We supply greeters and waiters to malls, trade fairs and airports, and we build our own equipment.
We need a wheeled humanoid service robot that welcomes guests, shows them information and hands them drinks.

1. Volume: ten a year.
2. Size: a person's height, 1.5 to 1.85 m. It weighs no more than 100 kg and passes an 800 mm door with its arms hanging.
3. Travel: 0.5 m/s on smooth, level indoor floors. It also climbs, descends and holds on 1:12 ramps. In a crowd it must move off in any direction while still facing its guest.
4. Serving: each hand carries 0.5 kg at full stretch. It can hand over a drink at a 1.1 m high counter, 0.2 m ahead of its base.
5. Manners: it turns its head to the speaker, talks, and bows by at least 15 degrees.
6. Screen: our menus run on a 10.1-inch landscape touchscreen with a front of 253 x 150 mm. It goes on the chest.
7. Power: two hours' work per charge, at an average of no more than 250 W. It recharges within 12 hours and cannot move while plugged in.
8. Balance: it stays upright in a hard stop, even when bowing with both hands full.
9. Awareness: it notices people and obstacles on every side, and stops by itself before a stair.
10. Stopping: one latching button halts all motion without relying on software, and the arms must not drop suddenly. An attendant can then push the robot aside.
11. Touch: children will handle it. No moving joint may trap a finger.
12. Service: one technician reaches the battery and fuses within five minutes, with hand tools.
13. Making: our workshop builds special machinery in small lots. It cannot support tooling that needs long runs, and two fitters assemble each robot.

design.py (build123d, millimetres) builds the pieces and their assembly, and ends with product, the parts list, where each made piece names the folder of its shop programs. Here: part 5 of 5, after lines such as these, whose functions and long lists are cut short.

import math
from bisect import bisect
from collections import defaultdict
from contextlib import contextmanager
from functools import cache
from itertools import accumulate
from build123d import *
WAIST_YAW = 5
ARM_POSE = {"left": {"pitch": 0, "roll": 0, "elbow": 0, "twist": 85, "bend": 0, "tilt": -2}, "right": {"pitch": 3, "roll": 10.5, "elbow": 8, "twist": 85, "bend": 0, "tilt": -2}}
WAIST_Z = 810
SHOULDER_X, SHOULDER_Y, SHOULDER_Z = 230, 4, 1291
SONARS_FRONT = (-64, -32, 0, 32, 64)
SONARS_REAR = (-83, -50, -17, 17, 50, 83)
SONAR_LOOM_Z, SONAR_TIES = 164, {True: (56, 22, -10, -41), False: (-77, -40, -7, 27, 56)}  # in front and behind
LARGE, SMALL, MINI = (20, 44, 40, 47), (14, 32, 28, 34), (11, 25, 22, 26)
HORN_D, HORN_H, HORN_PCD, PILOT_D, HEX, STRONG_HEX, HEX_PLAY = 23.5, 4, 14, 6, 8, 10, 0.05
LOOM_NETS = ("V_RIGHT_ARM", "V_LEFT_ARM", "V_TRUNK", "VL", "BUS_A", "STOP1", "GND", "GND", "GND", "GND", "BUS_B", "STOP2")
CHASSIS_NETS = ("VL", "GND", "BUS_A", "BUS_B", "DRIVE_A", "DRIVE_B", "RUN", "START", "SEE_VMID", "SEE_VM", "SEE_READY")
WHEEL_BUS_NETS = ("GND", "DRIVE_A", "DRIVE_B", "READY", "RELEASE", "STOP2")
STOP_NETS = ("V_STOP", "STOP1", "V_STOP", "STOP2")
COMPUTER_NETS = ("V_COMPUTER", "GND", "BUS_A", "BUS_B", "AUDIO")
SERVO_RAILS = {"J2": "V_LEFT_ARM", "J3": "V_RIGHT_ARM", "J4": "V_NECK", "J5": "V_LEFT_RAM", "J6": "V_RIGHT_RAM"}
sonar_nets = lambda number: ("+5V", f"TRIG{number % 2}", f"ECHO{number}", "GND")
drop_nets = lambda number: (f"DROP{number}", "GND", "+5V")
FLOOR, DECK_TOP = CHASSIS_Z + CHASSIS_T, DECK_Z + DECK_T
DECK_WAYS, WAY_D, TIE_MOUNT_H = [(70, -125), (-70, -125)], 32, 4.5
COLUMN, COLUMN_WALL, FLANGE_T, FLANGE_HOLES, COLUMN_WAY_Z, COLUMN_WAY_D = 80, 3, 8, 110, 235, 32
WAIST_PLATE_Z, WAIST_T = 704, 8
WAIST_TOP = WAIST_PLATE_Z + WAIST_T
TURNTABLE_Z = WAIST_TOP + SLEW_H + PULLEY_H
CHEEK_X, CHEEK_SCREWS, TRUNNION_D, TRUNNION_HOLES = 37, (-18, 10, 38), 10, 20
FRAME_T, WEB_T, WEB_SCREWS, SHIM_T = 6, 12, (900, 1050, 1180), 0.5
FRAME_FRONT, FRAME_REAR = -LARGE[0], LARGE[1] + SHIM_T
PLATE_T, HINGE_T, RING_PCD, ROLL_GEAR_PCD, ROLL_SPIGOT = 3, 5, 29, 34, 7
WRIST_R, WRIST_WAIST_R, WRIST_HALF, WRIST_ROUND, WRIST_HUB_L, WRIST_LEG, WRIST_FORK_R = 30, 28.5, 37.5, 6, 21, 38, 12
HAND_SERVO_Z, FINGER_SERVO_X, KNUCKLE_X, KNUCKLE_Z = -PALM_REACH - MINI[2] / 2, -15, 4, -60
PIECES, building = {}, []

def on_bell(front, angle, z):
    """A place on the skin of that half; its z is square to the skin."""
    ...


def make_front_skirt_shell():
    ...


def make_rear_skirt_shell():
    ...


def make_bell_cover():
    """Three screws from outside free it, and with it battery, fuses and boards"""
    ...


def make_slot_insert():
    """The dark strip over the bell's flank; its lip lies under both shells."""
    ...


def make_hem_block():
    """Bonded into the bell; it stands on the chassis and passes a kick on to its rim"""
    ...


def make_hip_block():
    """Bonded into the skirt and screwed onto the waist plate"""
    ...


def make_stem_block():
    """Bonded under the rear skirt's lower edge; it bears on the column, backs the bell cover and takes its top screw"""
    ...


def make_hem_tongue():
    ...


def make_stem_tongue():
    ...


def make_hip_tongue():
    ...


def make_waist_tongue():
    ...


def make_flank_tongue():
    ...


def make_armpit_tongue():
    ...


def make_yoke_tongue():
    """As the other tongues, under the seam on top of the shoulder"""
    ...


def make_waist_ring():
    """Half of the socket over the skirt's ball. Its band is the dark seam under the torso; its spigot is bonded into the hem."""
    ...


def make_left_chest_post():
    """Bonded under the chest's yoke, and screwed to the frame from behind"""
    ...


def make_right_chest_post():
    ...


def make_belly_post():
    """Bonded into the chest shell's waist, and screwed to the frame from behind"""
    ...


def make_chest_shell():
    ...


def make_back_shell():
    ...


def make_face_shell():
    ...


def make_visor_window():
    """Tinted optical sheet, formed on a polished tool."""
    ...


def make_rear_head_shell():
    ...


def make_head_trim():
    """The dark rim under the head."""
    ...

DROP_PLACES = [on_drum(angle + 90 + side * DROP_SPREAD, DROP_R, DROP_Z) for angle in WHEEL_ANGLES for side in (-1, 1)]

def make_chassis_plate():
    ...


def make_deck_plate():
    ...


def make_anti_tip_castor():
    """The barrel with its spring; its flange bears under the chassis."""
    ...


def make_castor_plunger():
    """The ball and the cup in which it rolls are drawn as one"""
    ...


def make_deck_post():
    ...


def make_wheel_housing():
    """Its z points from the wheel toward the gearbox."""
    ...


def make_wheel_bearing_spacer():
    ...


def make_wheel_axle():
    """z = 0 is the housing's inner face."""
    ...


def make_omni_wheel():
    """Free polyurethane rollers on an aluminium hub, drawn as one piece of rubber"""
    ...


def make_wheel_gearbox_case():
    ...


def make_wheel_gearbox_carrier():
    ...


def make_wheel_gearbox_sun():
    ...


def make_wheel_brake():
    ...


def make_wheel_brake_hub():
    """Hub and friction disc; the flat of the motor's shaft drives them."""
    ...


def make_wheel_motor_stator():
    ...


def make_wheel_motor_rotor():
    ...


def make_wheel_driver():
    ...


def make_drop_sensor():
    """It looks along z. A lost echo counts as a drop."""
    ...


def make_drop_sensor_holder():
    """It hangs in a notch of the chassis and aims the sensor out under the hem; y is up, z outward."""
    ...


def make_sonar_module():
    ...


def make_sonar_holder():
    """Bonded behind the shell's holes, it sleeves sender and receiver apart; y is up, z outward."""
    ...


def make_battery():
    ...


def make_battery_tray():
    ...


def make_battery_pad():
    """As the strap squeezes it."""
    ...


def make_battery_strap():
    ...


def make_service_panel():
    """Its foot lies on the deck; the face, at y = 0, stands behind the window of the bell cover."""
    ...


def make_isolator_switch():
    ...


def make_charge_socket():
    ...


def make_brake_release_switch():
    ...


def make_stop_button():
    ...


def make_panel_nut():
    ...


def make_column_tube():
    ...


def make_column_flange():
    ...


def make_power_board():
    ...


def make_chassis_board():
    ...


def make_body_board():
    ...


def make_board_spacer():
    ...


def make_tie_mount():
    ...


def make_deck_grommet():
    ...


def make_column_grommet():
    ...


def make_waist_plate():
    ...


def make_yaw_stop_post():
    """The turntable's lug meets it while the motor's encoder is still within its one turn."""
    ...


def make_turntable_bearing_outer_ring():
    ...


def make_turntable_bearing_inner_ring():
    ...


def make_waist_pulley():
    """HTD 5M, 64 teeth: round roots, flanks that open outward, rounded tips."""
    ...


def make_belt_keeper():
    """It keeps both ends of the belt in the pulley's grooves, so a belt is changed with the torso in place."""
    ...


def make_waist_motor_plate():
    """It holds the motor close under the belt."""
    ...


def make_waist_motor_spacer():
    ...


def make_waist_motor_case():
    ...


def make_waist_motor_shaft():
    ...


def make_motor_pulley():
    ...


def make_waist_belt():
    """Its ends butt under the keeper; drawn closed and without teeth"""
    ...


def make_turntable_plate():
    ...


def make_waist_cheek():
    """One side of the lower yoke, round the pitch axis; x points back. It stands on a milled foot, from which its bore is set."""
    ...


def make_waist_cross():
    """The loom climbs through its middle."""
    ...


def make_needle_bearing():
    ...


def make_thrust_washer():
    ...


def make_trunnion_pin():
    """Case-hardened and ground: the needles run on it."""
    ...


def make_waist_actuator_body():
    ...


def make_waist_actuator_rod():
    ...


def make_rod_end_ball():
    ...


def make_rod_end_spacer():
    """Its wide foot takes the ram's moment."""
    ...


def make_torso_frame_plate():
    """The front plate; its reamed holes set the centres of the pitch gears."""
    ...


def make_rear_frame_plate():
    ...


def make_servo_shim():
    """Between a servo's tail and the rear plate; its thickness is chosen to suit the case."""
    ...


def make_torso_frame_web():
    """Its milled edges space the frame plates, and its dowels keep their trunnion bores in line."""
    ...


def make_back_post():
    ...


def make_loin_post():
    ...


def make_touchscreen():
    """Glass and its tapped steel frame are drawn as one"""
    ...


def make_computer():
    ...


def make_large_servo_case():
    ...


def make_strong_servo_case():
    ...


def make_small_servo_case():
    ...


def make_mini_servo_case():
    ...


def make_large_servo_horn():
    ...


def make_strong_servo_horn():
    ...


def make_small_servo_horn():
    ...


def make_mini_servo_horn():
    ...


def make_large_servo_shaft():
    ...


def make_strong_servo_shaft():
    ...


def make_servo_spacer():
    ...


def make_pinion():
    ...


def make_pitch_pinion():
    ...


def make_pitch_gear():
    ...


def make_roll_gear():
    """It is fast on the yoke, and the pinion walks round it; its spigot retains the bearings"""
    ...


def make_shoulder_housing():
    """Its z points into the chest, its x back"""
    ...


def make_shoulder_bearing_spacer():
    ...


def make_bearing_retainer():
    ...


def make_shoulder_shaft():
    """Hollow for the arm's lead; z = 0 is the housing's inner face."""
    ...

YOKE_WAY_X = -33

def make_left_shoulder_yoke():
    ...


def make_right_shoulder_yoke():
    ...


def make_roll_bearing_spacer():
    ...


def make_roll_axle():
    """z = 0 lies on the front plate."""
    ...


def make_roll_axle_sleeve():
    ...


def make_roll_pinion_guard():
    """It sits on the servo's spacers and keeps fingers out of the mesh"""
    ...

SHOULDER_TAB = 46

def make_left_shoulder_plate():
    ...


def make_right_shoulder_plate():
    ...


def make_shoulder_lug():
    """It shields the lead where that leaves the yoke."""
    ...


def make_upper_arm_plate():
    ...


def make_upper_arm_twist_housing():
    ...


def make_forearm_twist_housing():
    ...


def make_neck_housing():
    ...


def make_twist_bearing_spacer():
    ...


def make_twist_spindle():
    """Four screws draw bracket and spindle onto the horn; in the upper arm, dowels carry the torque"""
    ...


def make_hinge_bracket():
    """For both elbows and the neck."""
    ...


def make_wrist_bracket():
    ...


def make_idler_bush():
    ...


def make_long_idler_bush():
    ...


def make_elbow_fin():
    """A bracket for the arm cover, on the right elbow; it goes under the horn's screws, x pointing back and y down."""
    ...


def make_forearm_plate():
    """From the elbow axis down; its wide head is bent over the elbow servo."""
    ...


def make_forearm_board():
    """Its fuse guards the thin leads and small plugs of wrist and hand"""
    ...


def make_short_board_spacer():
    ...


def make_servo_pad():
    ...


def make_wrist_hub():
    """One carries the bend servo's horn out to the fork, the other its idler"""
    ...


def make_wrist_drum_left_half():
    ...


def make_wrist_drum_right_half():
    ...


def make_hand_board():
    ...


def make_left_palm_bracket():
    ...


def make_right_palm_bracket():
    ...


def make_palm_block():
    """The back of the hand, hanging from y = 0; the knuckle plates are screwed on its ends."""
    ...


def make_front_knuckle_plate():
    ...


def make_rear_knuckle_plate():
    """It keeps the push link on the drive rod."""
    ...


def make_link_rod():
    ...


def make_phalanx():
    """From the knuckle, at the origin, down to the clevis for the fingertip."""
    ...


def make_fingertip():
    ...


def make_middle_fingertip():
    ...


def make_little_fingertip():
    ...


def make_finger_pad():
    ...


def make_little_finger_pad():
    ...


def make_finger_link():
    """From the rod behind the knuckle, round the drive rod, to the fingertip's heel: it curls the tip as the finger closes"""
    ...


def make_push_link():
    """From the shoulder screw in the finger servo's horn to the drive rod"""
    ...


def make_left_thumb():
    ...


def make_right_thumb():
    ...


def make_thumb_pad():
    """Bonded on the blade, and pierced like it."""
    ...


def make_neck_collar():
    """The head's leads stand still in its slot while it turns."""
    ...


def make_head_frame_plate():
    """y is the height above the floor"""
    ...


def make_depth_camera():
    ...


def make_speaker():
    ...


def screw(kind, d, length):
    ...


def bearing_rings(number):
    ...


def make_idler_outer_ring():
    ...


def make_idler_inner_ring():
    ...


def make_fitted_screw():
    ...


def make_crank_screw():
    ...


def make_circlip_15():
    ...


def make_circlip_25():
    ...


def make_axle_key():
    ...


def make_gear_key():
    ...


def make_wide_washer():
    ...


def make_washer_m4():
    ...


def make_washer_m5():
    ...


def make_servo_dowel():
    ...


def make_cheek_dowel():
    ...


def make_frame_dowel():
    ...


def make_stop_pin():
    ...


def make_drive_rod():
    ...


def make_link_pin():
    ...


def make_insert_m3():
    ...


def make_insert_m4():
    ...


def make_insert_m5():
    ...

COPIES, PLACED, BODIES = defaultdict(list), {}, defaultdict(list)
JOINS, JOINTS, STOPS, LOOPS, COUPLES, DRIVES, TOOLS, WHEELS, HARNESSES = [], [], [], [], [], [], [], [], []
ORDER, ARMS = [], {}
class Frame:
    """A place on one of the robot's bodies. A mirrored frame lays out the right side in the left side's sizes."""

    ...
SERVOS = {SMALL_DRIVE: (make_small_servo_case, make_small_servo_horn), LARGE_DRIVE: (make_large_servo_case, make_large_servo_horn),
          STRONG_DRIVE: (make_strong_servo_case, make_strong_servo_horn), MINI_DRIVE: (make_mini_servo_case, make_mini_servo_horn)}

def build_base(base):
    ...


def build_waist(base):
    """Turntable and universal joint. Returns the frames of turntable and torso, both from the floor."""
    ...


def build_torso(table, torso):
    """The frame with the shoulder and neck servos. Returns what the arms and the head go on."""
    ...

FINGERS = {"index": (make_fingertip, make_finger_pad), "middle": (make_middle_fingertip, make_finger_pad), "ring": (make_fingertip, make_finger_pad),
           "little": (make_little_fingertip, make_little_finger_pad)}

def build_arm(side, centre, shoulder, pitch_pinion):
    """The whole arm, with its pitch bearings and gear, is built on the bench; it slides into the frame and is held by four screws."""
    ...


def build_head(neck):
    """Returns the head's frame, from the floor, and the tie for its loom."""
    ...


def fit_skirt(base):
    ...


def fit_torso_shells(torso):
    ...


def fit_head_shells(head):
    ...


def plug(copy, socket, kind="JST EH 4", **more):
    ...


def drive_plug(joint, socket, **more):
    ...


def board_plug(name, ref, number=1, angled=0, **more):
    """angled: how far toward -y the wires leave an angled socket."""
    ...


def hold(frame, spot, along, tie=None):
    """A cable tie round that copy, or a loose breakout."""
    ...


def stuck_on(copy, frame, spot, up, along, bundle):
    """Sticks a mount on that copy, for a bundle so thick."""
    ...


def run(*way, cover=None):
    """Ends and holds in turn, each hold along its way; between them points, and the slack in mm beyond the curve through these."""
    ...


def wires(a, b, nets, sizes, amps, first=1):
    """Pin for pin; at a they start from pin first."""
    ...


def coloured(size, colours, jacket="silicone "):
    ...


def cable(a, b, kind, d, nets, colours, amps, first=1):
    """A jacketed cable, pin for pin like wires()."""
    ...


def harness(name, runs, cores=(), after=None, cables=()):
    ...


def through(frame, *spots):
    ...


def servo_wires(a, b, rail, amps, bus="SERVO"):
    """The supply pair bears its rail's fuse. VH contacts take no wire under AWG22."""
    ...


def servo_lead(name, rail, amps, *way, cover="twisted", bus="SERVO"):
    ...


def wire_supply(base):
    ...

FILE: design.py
def wire_drives(base, ties):
    above, below = hold(base, (102, -118, 224), (-0.9, -0.4, 0)), hold(base, (*DECK_WAYS[0], 150), "-Z")
    runs, cores, cables = [run(above, base.point(74, -124, 202), below)], [], []
    for k, (branch, dip) in enumerate(zip(ties, ((92, -100, 124), (40, -134, 124), (58, -96, 124))), 1):
        supply, bus = board_plug("Power board", f"J{k + 1}"), board_plug("Power board", f"J{k + 4}")
        inlet, port = plug(f"Wheel driver-{k}", "supply", "XT30"), plug(f"Wheel driver-{k}", "bus", "JST PH 6")
        runs += [run(end, Vector(end.point.X - 2, end.point.Y - 10, 213 + 4 * k), above) for end in (supply, bus)]
        runs += [run(below, base.point(*dip), *branch), run(branch[-1], inlet), run(branch[-1], port)]
        cores += wires(supply, inlet, ("GND", f"V_WHEEL{k}"), coloured("AWG16", "black red"), (6, 6))
        cables.append(cable(bus, port, "6xAWG26 twisted-pair cable", 3.6, WHEEL_BUS_NETS, "black orange white yellow violet blue", (0.25, 0.05, 0.05, 0.01, 0.25, 0.01)))
    harness("wheel loom", runs, cores, cables=cables)
    a, b = board_plug("Power board", "J10"), board_plug("Chassis board", "J1")
    tie = stuck_on("Deck plate-1", base, (0, -86, DECK_TOP), "+Z", "-X", 5)
    harness("chassis lead", [run(a, base.point(78, -72, 208), tie, base.point(-88, -70, 205), b, cover="twisted")],
            wires(a, b, CHASSIS_NETS, coloured("AWG24", "red black green yellow orange white blue violet grey brown pink"), [0.3] * 2 + [0.05] * 9))
    ties = [stuck_on("Column tube-1", base, (COLUMN / 2, y, z), "+X", "+Z", 4) for y, z in ((18, 330), (0, 510))]
    servo_lead("waist motor", "V_WAIST", 1.5, board_plug("Power board", "J9"), base.point(85, 18, 255), *ties, drive_plug("waist yaw", "bus"), bus="DRIVE")


def wire_drop_sensors(base, branches):
    board, below = board_plug("Chassis board", "J4"), hold(base, (*DECK_WAYS[1], 150), "-Z")
    sensors = {number: plug(f"Drop sensor-{number}", "out", "JST PH 3") for number in range(1, len(DROP_PLACES) + 1)}
    down = lambda number: [*through(base * DROP_PLACES[number - 1], (0, 95, -46), (0, 22, -31)), sensors[number]]
    runs = [run(board, *through(base, (-110, -82, 212), (-76, -119, 200)), below), run(below, base.point(-92, -142, 132), *down(4))]
    for branch, dip in zip(branches, ([(-48, -136, 132), (10, -176, 146)], [(-92, -122, 132)])):
        runs.append(run(below, *through(base, *dip), *[tie for ties in branch.values() for tie in ties]))
        runs += [run(ties[-1], *down(number)) for number, ties in branch.items()]
    harness("drop sensor loom", runs, cables=[cable(board, sensor, "3xAWG28 sensor cable", 2.2, drop_nets(k), "yellow black red", [0.03] * 3, 3 * k - 2) for k, sensor in sensors.items()])


def wire_sonars(half, front, modules, ties):
    """The loom stays on its shell; its slack lets that be drawn off and unplugged."""
    angles, sense, first = (SONARS_FRONT[::-1], -1, 1) if front else (SONARS_REAR, 1, len(SONARS_FRONT) + 1)
    wall = lambda angle, inset=11, z=SONAR_LOOM_Z: (half * on_bell(front, angle, z)).point(0, 0, -inset)
    board, runs, cables, trunk = board_plug("Chassis board", "J2" if front else "J3"), [], [], []
    over = board.point + Vector(-22, 0, 24)
    for k, (angle, module) in enumerate(zip(angles, modules)):
        sonar = plug(module, "out", "JST GH 4")
        if k < len(ties):
            trunk += [wall(angle - 8 * sense, 17), ties[k]] if k else [ties[k]]
        runs.append(run(sonar, wall(angle + 2.6 * sense, 15, SONAR_LOOM_Z + 6), ties[k]) if k < len(ties) else run(sonar, wall(angle, 26, 200), over, 10, board))
        cables.append(cable(board, sonar, "4xAWG28 sensor cable", 2.2, sonar_nets(first + k), "red yellow blue black", [0.02] * 4, 1 + 4 * k))
    harness(f"{'front' if front else 'rear'} sonar loom", [*runs, run(*trunk, wall(SONAR_TIES[front][-1] + 11 * sense, 36, 190), over, 10, board, cover="ties")], (), ties[-1].entry["tie"], cables)


def wire_torso(base, torso):
    """The main loom twists over the whole height of the column."""
    a, b = board_plug("Power board", "J8", fitted_in_place=True), board_plug("Body board", "J1", angled=28)
    colours = "red red red orange green blue black black black black yellow violet".split()
    harness("main loom", [run(a, *through(base, (104, -26, 236), (40, 0, COLUMN_WAY_Z), (8, 0, 250), (0, 0, 300), (0, 0, 500), (0, 0, WAIST_TOP)),
                              *through(torso, (0, 2, TURNTABLE_Z), (0, 10, WAIST_Z)), 5, hold(torso, (0, FRAME_REAR - 5.3, 937), "+Z", "Rear frame plate-1"),
                              *through(torso, (0, 31, 1020), (0, 48, 1062)), b, cover="braid")],
            wires(a, b, LOOM_NETS, [f"AWG{size} silicone {colour}" for size, colour in zip((18, 18, 18, 20, 24, 24) * 2, colours)], (4.5, 4.5, 5.5, 2.2, 0.05, 0.1) * 2))
    a, b = board_plug("Body board", "J7"), plug("Computer-1", "link", "JST XH 5")
    harness("computer lead", [run(a, *through(torso, (30, 80, 1112), (42, 61, 1086)), hold(torso, (29, FRAME_REAR + 8.2, 1076), "-X", "Rear frame plate-1"),
                                  *through(torso, (13, 40, 1076), (6, -20, 1077), (1, -44, 1086)), b, cover="twisted")],
            wires(a, b, COMPUTER_NETS, coloured("AWG22", "red black") + coloured("AWG26", "green yellow grey"), (1.8, 1.8, 0.05, 0.05, 0.01)))
    for side, joint, ref in (("left", "waist pitch", "J5"), ("right", "waist roll", "J6")):
        servo_lead(f"{side} waist actuator", SERVO_RAILS[ref], 2, board_plug("Body board", ref), *through(torso.side(side), (46, 80, 1120), (54, 64, 1098)),
                   hold(torso.side(side), (CHEEK_X + WAIST_T + 2.2, 14, 1064), "-Z", f"Torso frame web-{1 + (side == 'right')}"), 4, drive_plug(joint, "bus"))
    servo_lead("neck", "V_NECK", 1.5, board_plug("Body board", "J4"), *through(torso, (-17, 81, 1207), (-13, 52, 1238)), hold(torso, (-14, FRAME_REAR - 2.4, 1265), "+Z", "Rear frame plate-1"),
               *through(torso, (-28, 32, 1284), (-41, 23, 1303)), drive_plug("neck yaw", "left"))

def wire_arm(side, number):
    centre, shoulder, upper, elbow, fore, fork, wrist, hand = ARMS[side]
    ref, (to_wrist, to_hand) = ("J2", ("J2", "J3")) if side == "left" else ("J3", ("J3", "J2"))
    rail, servo, hub = SERVO_RAILS[ref], lambda joint, socket: drive_plug(f"{side} {joint}", socket), lambda socket: board_plug("Hand board", socket, number)
    torso = centre * Pos(-SHOULDER_X, -SHOULDER_Y, -SHOULDER_Z)
    wound = lambda share, r, z: (fore * Rot(0, 0, -share * ARM_POSE[side]["twist"])).point(0, r, z)
    servo_lead(f"{side} arm", rail, 4.5, board_plug("Body board", ref), *through(torso, (48, 89, 1208), (52, 64, 1232)), hold(torso, (35, FRAME_REAR + 8.6, 1236), "-X", "Rear frame plate-1"),
               *through(torso, (20, 42, 1234), (30, 22, 1218), (49, 20, 1205)), servo("shoulder pitch", "right"))
    servo_lead(f"{side} shoulder", rail, 3.5, drive_plug(f"{side} shoulder pitch", "left", fitted_in_place=True), *through(centre, (-157, 11, 0), (-130, 0, 0), (-90, 0, 0)),
               *through(shoulder, (-50, 0, -1), (YOKE_WAY_X - 1, 0, 12), (YOKE_WAY_X, 0, 40)), hold(shoulder, (0, 0, SHOULDER_TAB + 8.8), "+X", f"{side.capitalize()} shoulder plate-1"),
               *through(shoulder, (34, -4, 40), (48, -10, -8)), upper.point(45, -11, -51), servo("shoulder roll", "right"), cover="braid")
    servo_lead(f"{side} upper arm", rail, 2.5, servo("shoulder roll", "left"), *through(upper, (-37, -5, -73), (-37, 16, -100)), servo("upper-arm twist", "right"))
    servo_lead(f"{side} elbow", rail, 2, servo("upper-arm twist", "left"), *through(upper, (52, 20, -120), (58, 10, -156), (42, 2, -180)), 10,
               hold(elbow, (LARGE[3] / 2 + HORN_H + HINGE_T + 2.7, 0, 34), "-Z", f"Hinge bracket-{number}"), *through(fore, (44, 0, -14), (38, 0, -58), (18, 0, -68)), servo("elbow", "tail 1"), cover="braid")
    servo_lead(f"{side} forearm fuse", "V_ELBOW", 1.5, servo("elbow", "tail 2"), *through(fore, (-9, 0, -69), (-21, 0, -77)), board_plug("Forearm board", "J1", number, angled=18))
    servo_lead(f"{side} forearm", "V_ARM", 1.5, board_plug("Forearm board", "J2", number), *through(fore, (-48, 0, -44), (-46, 0, -74), (-34, 0, -92)), servo("forearm twist", "nose 2"))
    servo_lead(f"{side} wrist", "V_ARM", 1.5, servo("forearm twist", "tail"), *through(fore, (46, 8, -90), (36, 22, -58), (16, 27, -38)),
               hold(fore, (0, LARGE[2] / 2 + PLATE_T + 2.3, -57), "-Z", f"Forearm plate-{2 * number}"), wound(0.25, 42, -102), wound(0.6, 58, -144), 12,
               hold(fork, (0, SMALL[3] / 2 + HORN_H + WRIST_HUB_L + PLATE_T + 2.3, 30), "-Z", f"Wrist bracket-{number}"),
               *through(wrist, (-14, 51, 2), (-44, 40, -14), (-62, 16, -24)), 8, hub("J1"), cover="braid")
    servo_lead(f"{side} wrist bend", "V_ARM", 0.5, hub("J4"), *through(wrist, (-56, -5, -34), (-55, -10, -14), (-32, -6, 24), (-12, -1, 44)), servo("wrist bend", "tail"))
    servo_lead(f"{side} wrist tilt", "V_ARM", 0.5, hub(to_wrist), *through(wrist, (-57, 26, -39), (-42, 46, -39), (-12, 50, -39)), servo("wrist tilt", "tail"))
    servo_lead(f"{side} finger", "V_ARM", 0.5, hub(to_hand), wrist.point(-60, -14, -47), hand.point(-56, 8, -32), 4, servo("fingers", "nose 1"))
    servo_lead(f"{side} thumb", "V_ARM", 0.25, servo("fingers", "nose 2"), *through(hand, (-48, 5, HAND_SERVO_Z - 2), (-65, 9, HAND_SERVO_Z - 3), (-66, -3, HAND_SERVO_Z - 1)), servo("thumb", "tail"))


def wire_head(torso, head, above):
    """Its wires lie loose where they pass the collar's slot and flex with the neck."""
    below = stuck_on("Torso frame plate-1", torso, (0, FRAME_FRONT - FRAME_T, 1274), "-Y", "+Z", 6)
    servo, sound, usb = drive_plug("neck yaw", "right"), board_plug("Body board", "J9"), plug("Computer-1", "camera", "USB-A")
    pitch, speaker, camera = drive_plug("neck pitch", "tail 1"), plug("Speaker-1", "in", "JST PH 2"), plug("Depth camera-1", "usb", "JST GH 4")
    harness("head loom", [run(servo, *through(torso, (41, 20, 1299), (20, 0, 1254), (4, -24, 1246)), below, cover="twisted"),
                          run(sound, *through(torso, (15, 82, 1207), (6, 50, 1238), (-4, -20, 1242)), below, cover="twisted"), run(usb, below),
                          run(below, *through(torso, (0, -32, 1360), (0, -28, 1395), (0, -52, 1426)), 34, above),
                          run(above, *through(head, (3, -28, 1516), (4, -12, 1527)), pitch), run(above, head.point(-5, -39, 1504), speaker), run(above, camera)],
            servo_wires(servo, pitch, "V_NECK", 1) + wires(sound, speaker, ("SPEAKER_P", "SPEAKER_N"), coloured("AWG26", "brown grey"), (0.4, 0.4)),
            cables=[cable(usb, camera, "screened high-flex USB cable", 2.8, ("VBUS", "USB_N", "USB_P", "GND"), "red white green black", (0.4, 0.02, 0.02, 0.4))])


def wire_panels(torso, before_chest):
    for name, side, socket, port, kinds, ready_made in (("video", "left", "video", "video", ("HDMI", "HDMI"), {"kind": "HDMI cable", "d": 3.6, "amps": 0.05}),
                                                   ("screen", "right", "screen", "usb", ("USB-A", "USB-C"), {"kind": "USB cable", "d": 3.5, "amps": 0.1})):
        loop = through(torso.side(side), (58, -50, 1268), (112, -50, 1284), (130, -76, 1296))
        harness(f"{name} cable", [run(plug("Computer-1", socket, kinds[0]), *loop, plug("Touchscreen-1", port, kinds[1]))], after=before_chest, cables=[ready_made])
    a, b = board_plug("Body board", "J10"), plug("Touchscreen-1", "supply", "JST XH 2")
    harness("screen supply lead", [run(a, *through(torso, (-27, 82, 1207), (-18, 50, 1246), (-16, -24, 1250), (-22, -42, 1296)), 20, b, cover="twisted")],
            wires(a, b, ("V_SCREEN", "GND"), coloured("AWG24", "red black"), (0.35, 0.35)), after=before_chest)
    a, b = board_plug("Body board", "J8"), plug("Stop button-1", "terminals", "screw", pitch=3)
    harness("stop lead", [run(a, *through(torso, (0, 88, 1204), (4, 90, 1232)), 14, b)], wires(a, b, STOP_NETS, coloured("AWG24", "orange blue orange violet"), [0.1] * 4),
            after="@chest shell")


def build_robot():
    base = Frame("base")
    wheel_ties, drop_ties = build_base(base)
    table, torso = build_waist(base)
    wire_supply(base)
    wire_drives(base, wheel_ties)
    wire_drop_sensors(base, drop_ties)
    shoulders, neck = build_torso(table, torso)
    wire_torso(base, torso)
    for number, (side, shoulder) in enumerate(shoulders.items(), 1):
        build_arm(side, *shoulder)
        wire_arm(side, number)
    head, tie = build_head(neck)
    wire_head(torso, head, tie)
    fit_skirt(base)
    before_chest = ORDER[-1]["put"][0]
    fit_torso_shells(torso)
    fit_head_shells(head)
    wire_panels(torso, before_chest)


def copies(make):
    return [place * make() for place in COPIES[make.name]]


def show(*steps):
    held = {d["joint"]: 0 for d in DRIVES if "wheel" not in d["joint"]}
    return [{"move": (held := held | move), "seconds": seconds} for seconds, move in steps]


if __name__ == "__main__":
    build_robot()
    assembly = Compound(children=[
        *copies(make_front_skirt_shell),  # Front skirt shell
        *copies(make_rear_skirt_shell),  # Rear skirt shell
        *copies(make_bell_cover),  # Bell cover
        *copies(make_slot_insert),  # Slot insert
        *copies(make_hem_block),  # Hem block
        *copies(make_hip_block),  # Hip block
        *copies(make_stem_block),  # Stem block
        *copies(make_hem_tongue),  # Hem tongue
        *copies(make_stem_tongue),  # Stem tongue
        *copies(make_hip_tongue),  # Hip tongue
        *copies(make_waist_tongue),  # Waist tongue
        *copies(make_flank_tongue),  # Flank tongue
        *copies(make_armpit_tongue),  # Armpit tongue
        *copies(make_yoke_tongue),  # Yoke tongue
        *copies(make_waist_ring),  # Waist ring
        *copies(make_left_chest_post),  # Left chest post
        *copies(make_right_chest_post),  # Right chest post
        *copies(make_belly_post),  # Belly post
        *copies(make_chest_shell),  # Chest shell
        *copies(make_back_shell),  # Back shell
        *copies(make_face_shell),  # Face shell
        *copies(make_visor_window),  # Visor window
        *copies(make_rear_head_shell),  # Rear head shell
        *copies(make_head_trim),  # Head trim
        *copies(make_chassis_plate),  # Chassis plate
        *copies(make_deck_plate),  # Deck plate
        *copies(make_anti_tip_castor),  # Anti-tip castor
        *copies(make_castor_plunger),  # Castor plunger
        *copies(make_deck_post),  # Deck post
        *copies(make_wheel_housing),  # Wheel housing
        *copies(make_wheel_bearing_spacer),  # Wheel bearing spacer
        *copies(make_wheel_axle),  # Wheel axle
        *copies(make_omni_wheel),  # Omni wheel
        *copies(make_wheel_gearbox_case),  # Wheel gearbox case
        *copies(make_wheel_gearbox_carrier),  # Wheel gearbox carrier
        *copies(make_wheel_gearbox_sun),  # Wheel gearbox sun
        *copies(make_wheel_brake),  # Wheel brake
        *copies(make_wheel_brake_hub),  # Wheel brake hub
        *copies(make_wheel_motor_stator),  # Wheel motor stator
        *copies(make_wheel_motor_rotor),  # Wheel motor rotor
        *copies(make_wheel_driver),  # Wheel driver
        *copies(make_drop_sensor),  # Drop sensor
        *copies(make_drop_sensor_holder),  # Drop sensor holder
        *copies(make_sonar_module),  # Sonar module
        *copies(make_sonar_holder),  # Sonar holder
        *copies(make_battery),  # Battery
        *copies(make_battery_tray),  # Battery tray
        *copies(make_battery_pad),  # Battery pad
        *copies(make_battery_strap),  # Battery strap
        *copies(make_service_panel),  # Service panel
        *copies(make_isolator_switch),  # Isolator switch
        *copies(make_charge_socket),  # Charge socket
        *copies(make_brake_release_switch),  # Brake release switch
        *copies(make_stop_button),  # Stop button
        *copies(make_panel_nut),  # Panel nut
        *copies(make_column_tube),  # Column tube
        *copies(make_column_flange),  # Column flange
        *copies(make_power_board),  # Power board
        *copies(make_chassis_board),  # Chassis board
        *copies(make_body_board),  # Body board
        *copies(make_board_spacer),  # Board spacer
        *copies(make_tie_mount),  # Tie mount
        *copies(make_deck_grommet),  # Deck grommet
        *copies(make_column_grommet),  # Column grommet
        *copies(make_waist_plate),  # Waist plate
        *copies(make_yaw_stop_post),  # Yaw stop post
        *copies(make_turntable_bearing_outer_ring),  # Turntable bearing outer ring
        *copies(make_turntable_bearing_inner_ring),  # Turntable bearing inner ring
        *copies(make_waist_pulley),  # Waist pulley
        *copies(make_belt_keeper),  # Belt keeper
        *copies(make_waist_motor_plate),  # Waist motor plate
        *copies(make_waist_motor_spacer),  # Waist motor spacer
        *copies(make_waist_motor_case),  # Waist motor case
        *copies(make_waist_motor_shaft),  # Waist motor shaft
        *copies(make_motor_pulley),  # Motor pulley
        *copies(make_waist_belt),  # Waist belt
        *copies(make_turntable_plate),  # Turntable plate
        *copies(make_waist_cheek),  # Waist cheek
        *copies(make_waist_cross),  # Waist cross
        *copies(make_needle_bearing),  # Needle bearing
        *copies(make_thrust_washer),  # Thrust washer
        *copies(make_trunnion_pin),  # Trunnion pin
        *copies(make_waist_actuator_body),  # Waist actuator body
        *copies(make_waist_actuator_rod),  # Waist actuator rod
        *copies(make_rod_end_ball),  # Rod end ball
        *copies(make_rod_end_spacer),  # Rod end spacer
        *copies(make_torso_frame_plate),  # Torso frame plate
        *copies(make_rear_frame_plate),  # Rear frame plate
        *copies(make_servo_shim),  # Servo shim
        *copies(make_torso_frame_web),  # Torso frame web
        *copies(make_back_post),  # Back post
        *copies(make_loin_post),  # Loin post
        *copies(make_touchscreen),  # Touchscreen
        *copies(make_computer),  # Computer
        *copies(make_large_servo_case),  # Large servo case
        *copies(make_strong_servo_case),  # Strong servo case
        *copies(make_small_servo_case),  # Small servo case
        *copies(make_mini_servo_case),  # Mini servo case
        *copies(make_large_servo_horn),  # Large servo horn
        *copies(make_strong_servo_horn),  # Strong servo horn
        *copies(make_small_servo_horn),  # Small servo horn
        *copies(make_mini_servo_horn),  # Mini servo horn
        *copies(make_large_servo_shaft),  # Large servo shaft
        *copies(make_strong_servo_shaft),  # Strong servo shaft
        *copies(make_servo_spacer),  # Servo spacer
        *copies(make_pinion),  # Pinion
        *copies(make_pitch_pinion),  # Pitch pinion
        *copies(make_pitch_gear),  # Pitch gear
        *copies(make_roll_gear),  # Roll gear
        *copies(make_shoulder_housing),  # Shoulder housing
        *copies(make_shoulder_bearing_spacer),  # Shoulder bearing spacer
        *copies(make_bearing_retainer),  # Bearing retainer
        *copies(make_shoulder_shaft),  # Shoulder shaft
        *copies(make_left_shoulder_yoke),  # Left shoulder yoke
        *copies(make_right_shoulder_yoke),  # Right shoulder yoke
        *copies(make_roll_bearing_spacer),  # Roll bearing spacer
        *copies(make_roll_axle),  # Roll axle
        *copies(make_roll_axle_sleeve),  # Roll axle sleeve
        *copies(make_roll_pinion_guard),  # Roll pinion guard
        *copies(make_left_shoulder_plate),  # Left shoulder plate
        *copies(make_right_shoulder_plate),  # Right shoulder plate
        *copies(make_shoulder_lug),  # Shoulder lug
        *copies(make_upper_arm_plate),  # Upper-arm plate
        *copies(make_upper_arm_twist_housing),  # Upper-arm twist housing
        *copies(make_forearm_twist_housing),  # Forearm twist housing
        *copies(make_neck_housing),  # Neck housing
        *copies(make_twist_bearing_spacer),  # Twist bearing spacer
        *copies(make_twist_spindle),  # Twist spindle
        *copies(make_hinge_bracket),  # Hinge bracket
        *copies(make_wrist_bracket),  # Wrist bracket
        *copies(make_idler_bush),  # Idler bush
        *copies(make_long_idler_bush),  # Long idler bush
        *copies(make_elbow_fin),  # Elbow fin
        *copies(make_forearm_plate),  # Forearm plate
        *copies(make_forearm_board),  # Forearm board
        *copies(make_short_board_spacer),  # Short board spacer
        *copies(make_servo_pad),  # Servo pad
        *copies(make_wrist_hub),  # Wrist hub
        *copies(make_wrist_drum_left_half),  # Wrist drum left half
        *copies(make_wrist_drum_right_half),  # Wrist drum right half
        *copies(make_hand_board),  # Hand board
        *copies(make_left_palm_bracket),  # Left palm bracket
        *copies(make_right_palm_bracket),  # Right palm bracket
        *copies(make_palm_block),  # Palm block
        *copies(make_front_knuckle_plate),  # Front knuckle plate
        *copies(make_rear_knuckle_plate),  # Rear knuckle plate
        *copies(make_link_rod),  # Link rod
        *copies(make_phalanx),  # Phalanx
        *copies(make_fingertip),  # Fingertip
        *copies(make_middle_fingertip),  # Middle fingertip
        *copies(make_little_fingertip),  # Little fingertip
        *copies(make_finger_pad),  # Finger pad
        *copies(make_little_finger_pad),  # Little finger pad
        *copies(make_finger_link),  # Finger link
        *copies(make_push_link),  # Push link
        *copies(make_left_thumb),  # Left thumb
        *copies(make_right_thumb),  # Right thumb
        *copies(make_thumb_pad),  # Thumb pad
        *copies(make_neck_collar),  # Neck collar
        *copies(make_head_frame_plate),  # Head frame plate
        *copies(make_depth_camera),  # Depth camera
        *copies(make_speaker),  # Speaker
        *copies(make_idler_outer_ring),  # Bearing F688 outer ring
        *copies(make_idler_inner_ring),  # Bearing F688 inner ring
        *copies(make_fitted_screw),  # Fitted screw
        *copies(make_crank_screw),  # Crank screw
        *copies(make_circlip_15),  # Circlip 15
        *copies(make_circlip_25),  # Circlip 25
        *copies(make_axle_key),  # Axle key
        *copies(make_gear_key),  # Gear key
        *copies(make_wide_washer),  # Wide washer M4
        *copies(make_washer_m4),  # Washer M4
        *copies(make_washer_m5),  # Washer M5
        *copies(make_servo_dowel),  # Servo dowel
        *copies(make_cheek_dowel),  # Cheek dowel
        *copies(make_frame_dowel),  # Frame dowel
        *copies(make_stop_pin),  # Stop pin
        *copies(make_drive_rod),  # Drive rod
        *copies(make_link_pin),  # Link pin
        *copies(make_insert_m3),  # Insert M3
        *copies(make_insert_m4),  # Insert M4
        *copies(make_insert_m5),  # Insert M5
        *copies(bearing_rings("6202")[1]),  # Bearing 6202 inner ring
        *copies(bearing_rings("6202")[0]),  # Bearing 6202 outer ring
        *copies(bearing_rings("6803")[1]),  # Bearing 6803 inner ring
        *copies(bearing_rings("6803")[0]),  # Bearing 6803 outer ring
        *copies(bearing_rings("6804")[1]),  # Bearing 6804 inner ring
        *copies(bearing_rings("6804")[0]),  # Bearing 6804 outer ring
        *copies(bearing_rings("6805")[1]),  # Bearing 6805 inner ring
        *copies(bearing_rings("6805")[0]),  # Bearing 6805 outer ring
        *copies(screw("Button screw", 3, 10)),  # Button screw M3x10, thread lock
        *copies(screw("Button screw", 3, 12)),  # Button screw M3x12, thread lock
        *copies(screw("Button screw", 3, 16)),  # Button screw M3x16, thread lock
        *copies(screw("Button screw", 3, 25)),  # Button screw M3x25, thread lock
        *copies(screw("Button screw", 3, 30)),  # Button screw M3x30, thread lock
        *copies(screw("Button screw", 3, 6)),  # Button screw M3x6, thread lock
        *copies(screw("Button screw", 3, 8)),  # Button screw M3x8, thread lock
        *copies(screw("Button screw", 4, 10)),  # Button screw M4x10, thread lock
        *copies(screw("Button screw", 4, 12)),  # Button screw M4x12, thread lock
        *copies(screw("Button screw", 4, 16)),  # Button screw M4x16, thread lock
        *copies(screw("Button screw", 4, 20)),  # Button screw M4x20, thread lock
        *copies(screw("Button screw", 4, 35)),  # Button screw M4x35, thread lock
        *copies(screw("Button screw", 4, 8)),  # Button screw M4x8, thread lock
        *copies(screw("Button screw", 6, 12)),  # Button screw M6x12, thread lock
        *copies(screw("Cap screw", 3, 14)),  # Cap screw M3x14, thread lock
        *copies(screw("Cap screw", 3, 40)),  # Cap screw M3x40, thread lock
        *copies(screw("Cap screw", 3, 55)),  # Cap screw M3x55, thread lock
        *copies(screw("Cap screw", 4, 16)),  # Cap screw M4x16, thread lock
        *copies(screw("Cap screw", 4, 60)),  # Cap screw M4x60, thread lock
        *copies(screw("Cap screw", 5, 16)),  # Cap screw M5x16, thread lock
        *copies(screw("Cap screw", 5, 20)),  # Cap screw M5x20, thread lock
        *copies(screw("Cap screw", 5, 40)),  # Cap screw M5x40, thread lock
        *copies(screw("Cap screw", 5, 55)),  # Cap screw M5x55, thread lock
        *copies(screw("Cap screw", 6, 20)),  # Cap screw M6x20, thread lock
        *copies(screw("Cap screw", 8, 16)),  # Cap screw M8x16, thread lock
        *copies(screw("Cap screw", 8, 20)),  # Cap screw M8x20, thread lock
        *copies(screw("Cap screw", 8, 35)),  # Cap screw M8x35, thread lock
        *copies(screw("Cap screw", 8, 40)),  # Cap screw M8x40, thread lock
        *copies(screw("Dry screw", 3, 25)),  # Dry screw M3x25
        *copies(screw("Dry screw", 4, 10)),  # Dry screw M4x10
        *copies(screw("Dry screw", 4, 12)),  # Dry screw M4x12
        *copies(screw("Dry screw", 5, 16)),  # Dry screw M5x16
        *copies(screw("Screen screw", 3, 8)),  # Screen screw M3x8
        *copies(screw("Skirt screw", 5, 16)),  # Skirt screw M5x16
        *copies(screw("Tapping screw", 2.2, 13)),  # Tapping screw 2.2x13
        *copies(screw("Tapping screw", 2.2, 6.5)),  # Tapping screw 2.2x6.5
    ])

    product = {
        "name": "Wheeled humanoid service robot",
        "yearly": 10,
        "pieces": {name: {**make.entry, **({"threads": make.threads} if make.threads else {})} for name, make in PIECES.items()},
        "bodies": BODIES, "joins": JOINS, "joints": JOINTS, "stops": STOPS, "loops": LOOPS, "couples": COUPLES, "drives": DRIVES, "tools": TOOLS,
        "rolls": {"along": [0, -1, 0], "wheels": WHEELS},
        "harnesses": HARNESSES,
        "order": ORDER,
        # The holes for dowels, rods and fitted screws between these are reamed with the two clamped together; for cheeks and webs, with a ground bar through both trunnion bores.
        "tolerances": {"together": [["Waist cheek", "Turntable plate"], ["Twist spindle", "Hinge bracket"], ["Torso frame plate", "Shoulder housing"],
                                    ["Torso frame plate", "Torso frame web"], ["Rear frame plate", "Torso frame web"], ["Front knuckle plate", "Rear knuckle plate"]]},
        "spec": {"grams": 90000, "size": [None, None, 1650], "volts": 22.2, "watts": 250, "run_hours": 2},
        "show": show((1.2, {"roll": 300, "neck yaw": -25, "left shoulder roll": 14, "right shoulder roll": 5}),
                     (1.6, {"right shoulder pitch": 65, "right shoulder roll": 30, "right upper-arm twist": -20, "right elbow": 80, "right thumb": 77,
                            "left thumb": 77, "waist yaw": -25, "waist roll": 3, "neck pitch": -12}),
                     (1.4, {"right wrist bend": -35, "right upper-arm twist": 20, "left shoulder pitch": 35, "left elbow": 65, "left forearm twist": -85, "left wrist tilt": 12,
                            "right wrist tilt": 10, "waist yaw": -WAIST_YAW, "waist roll": 0, "neck yaw": 20}),
                     (1.6, {"waist pitch": 13, "neck pitch": 10, "left fingers": 30, "left thumb": 62, "right shoulder pitch": 10, "right shoulder roll": 5,
                            "right upper-arm twist": 0, "right elbow": 20, "right forearm twist": -60, "right wrist bend": 0}),
                     (1.2, {"waist pitch": 0, "neck pitch": 0, "neck yaw": 0, "left upper-arm twist": -15, "left wrist bend": 15, "right fingers": 30})),
    }
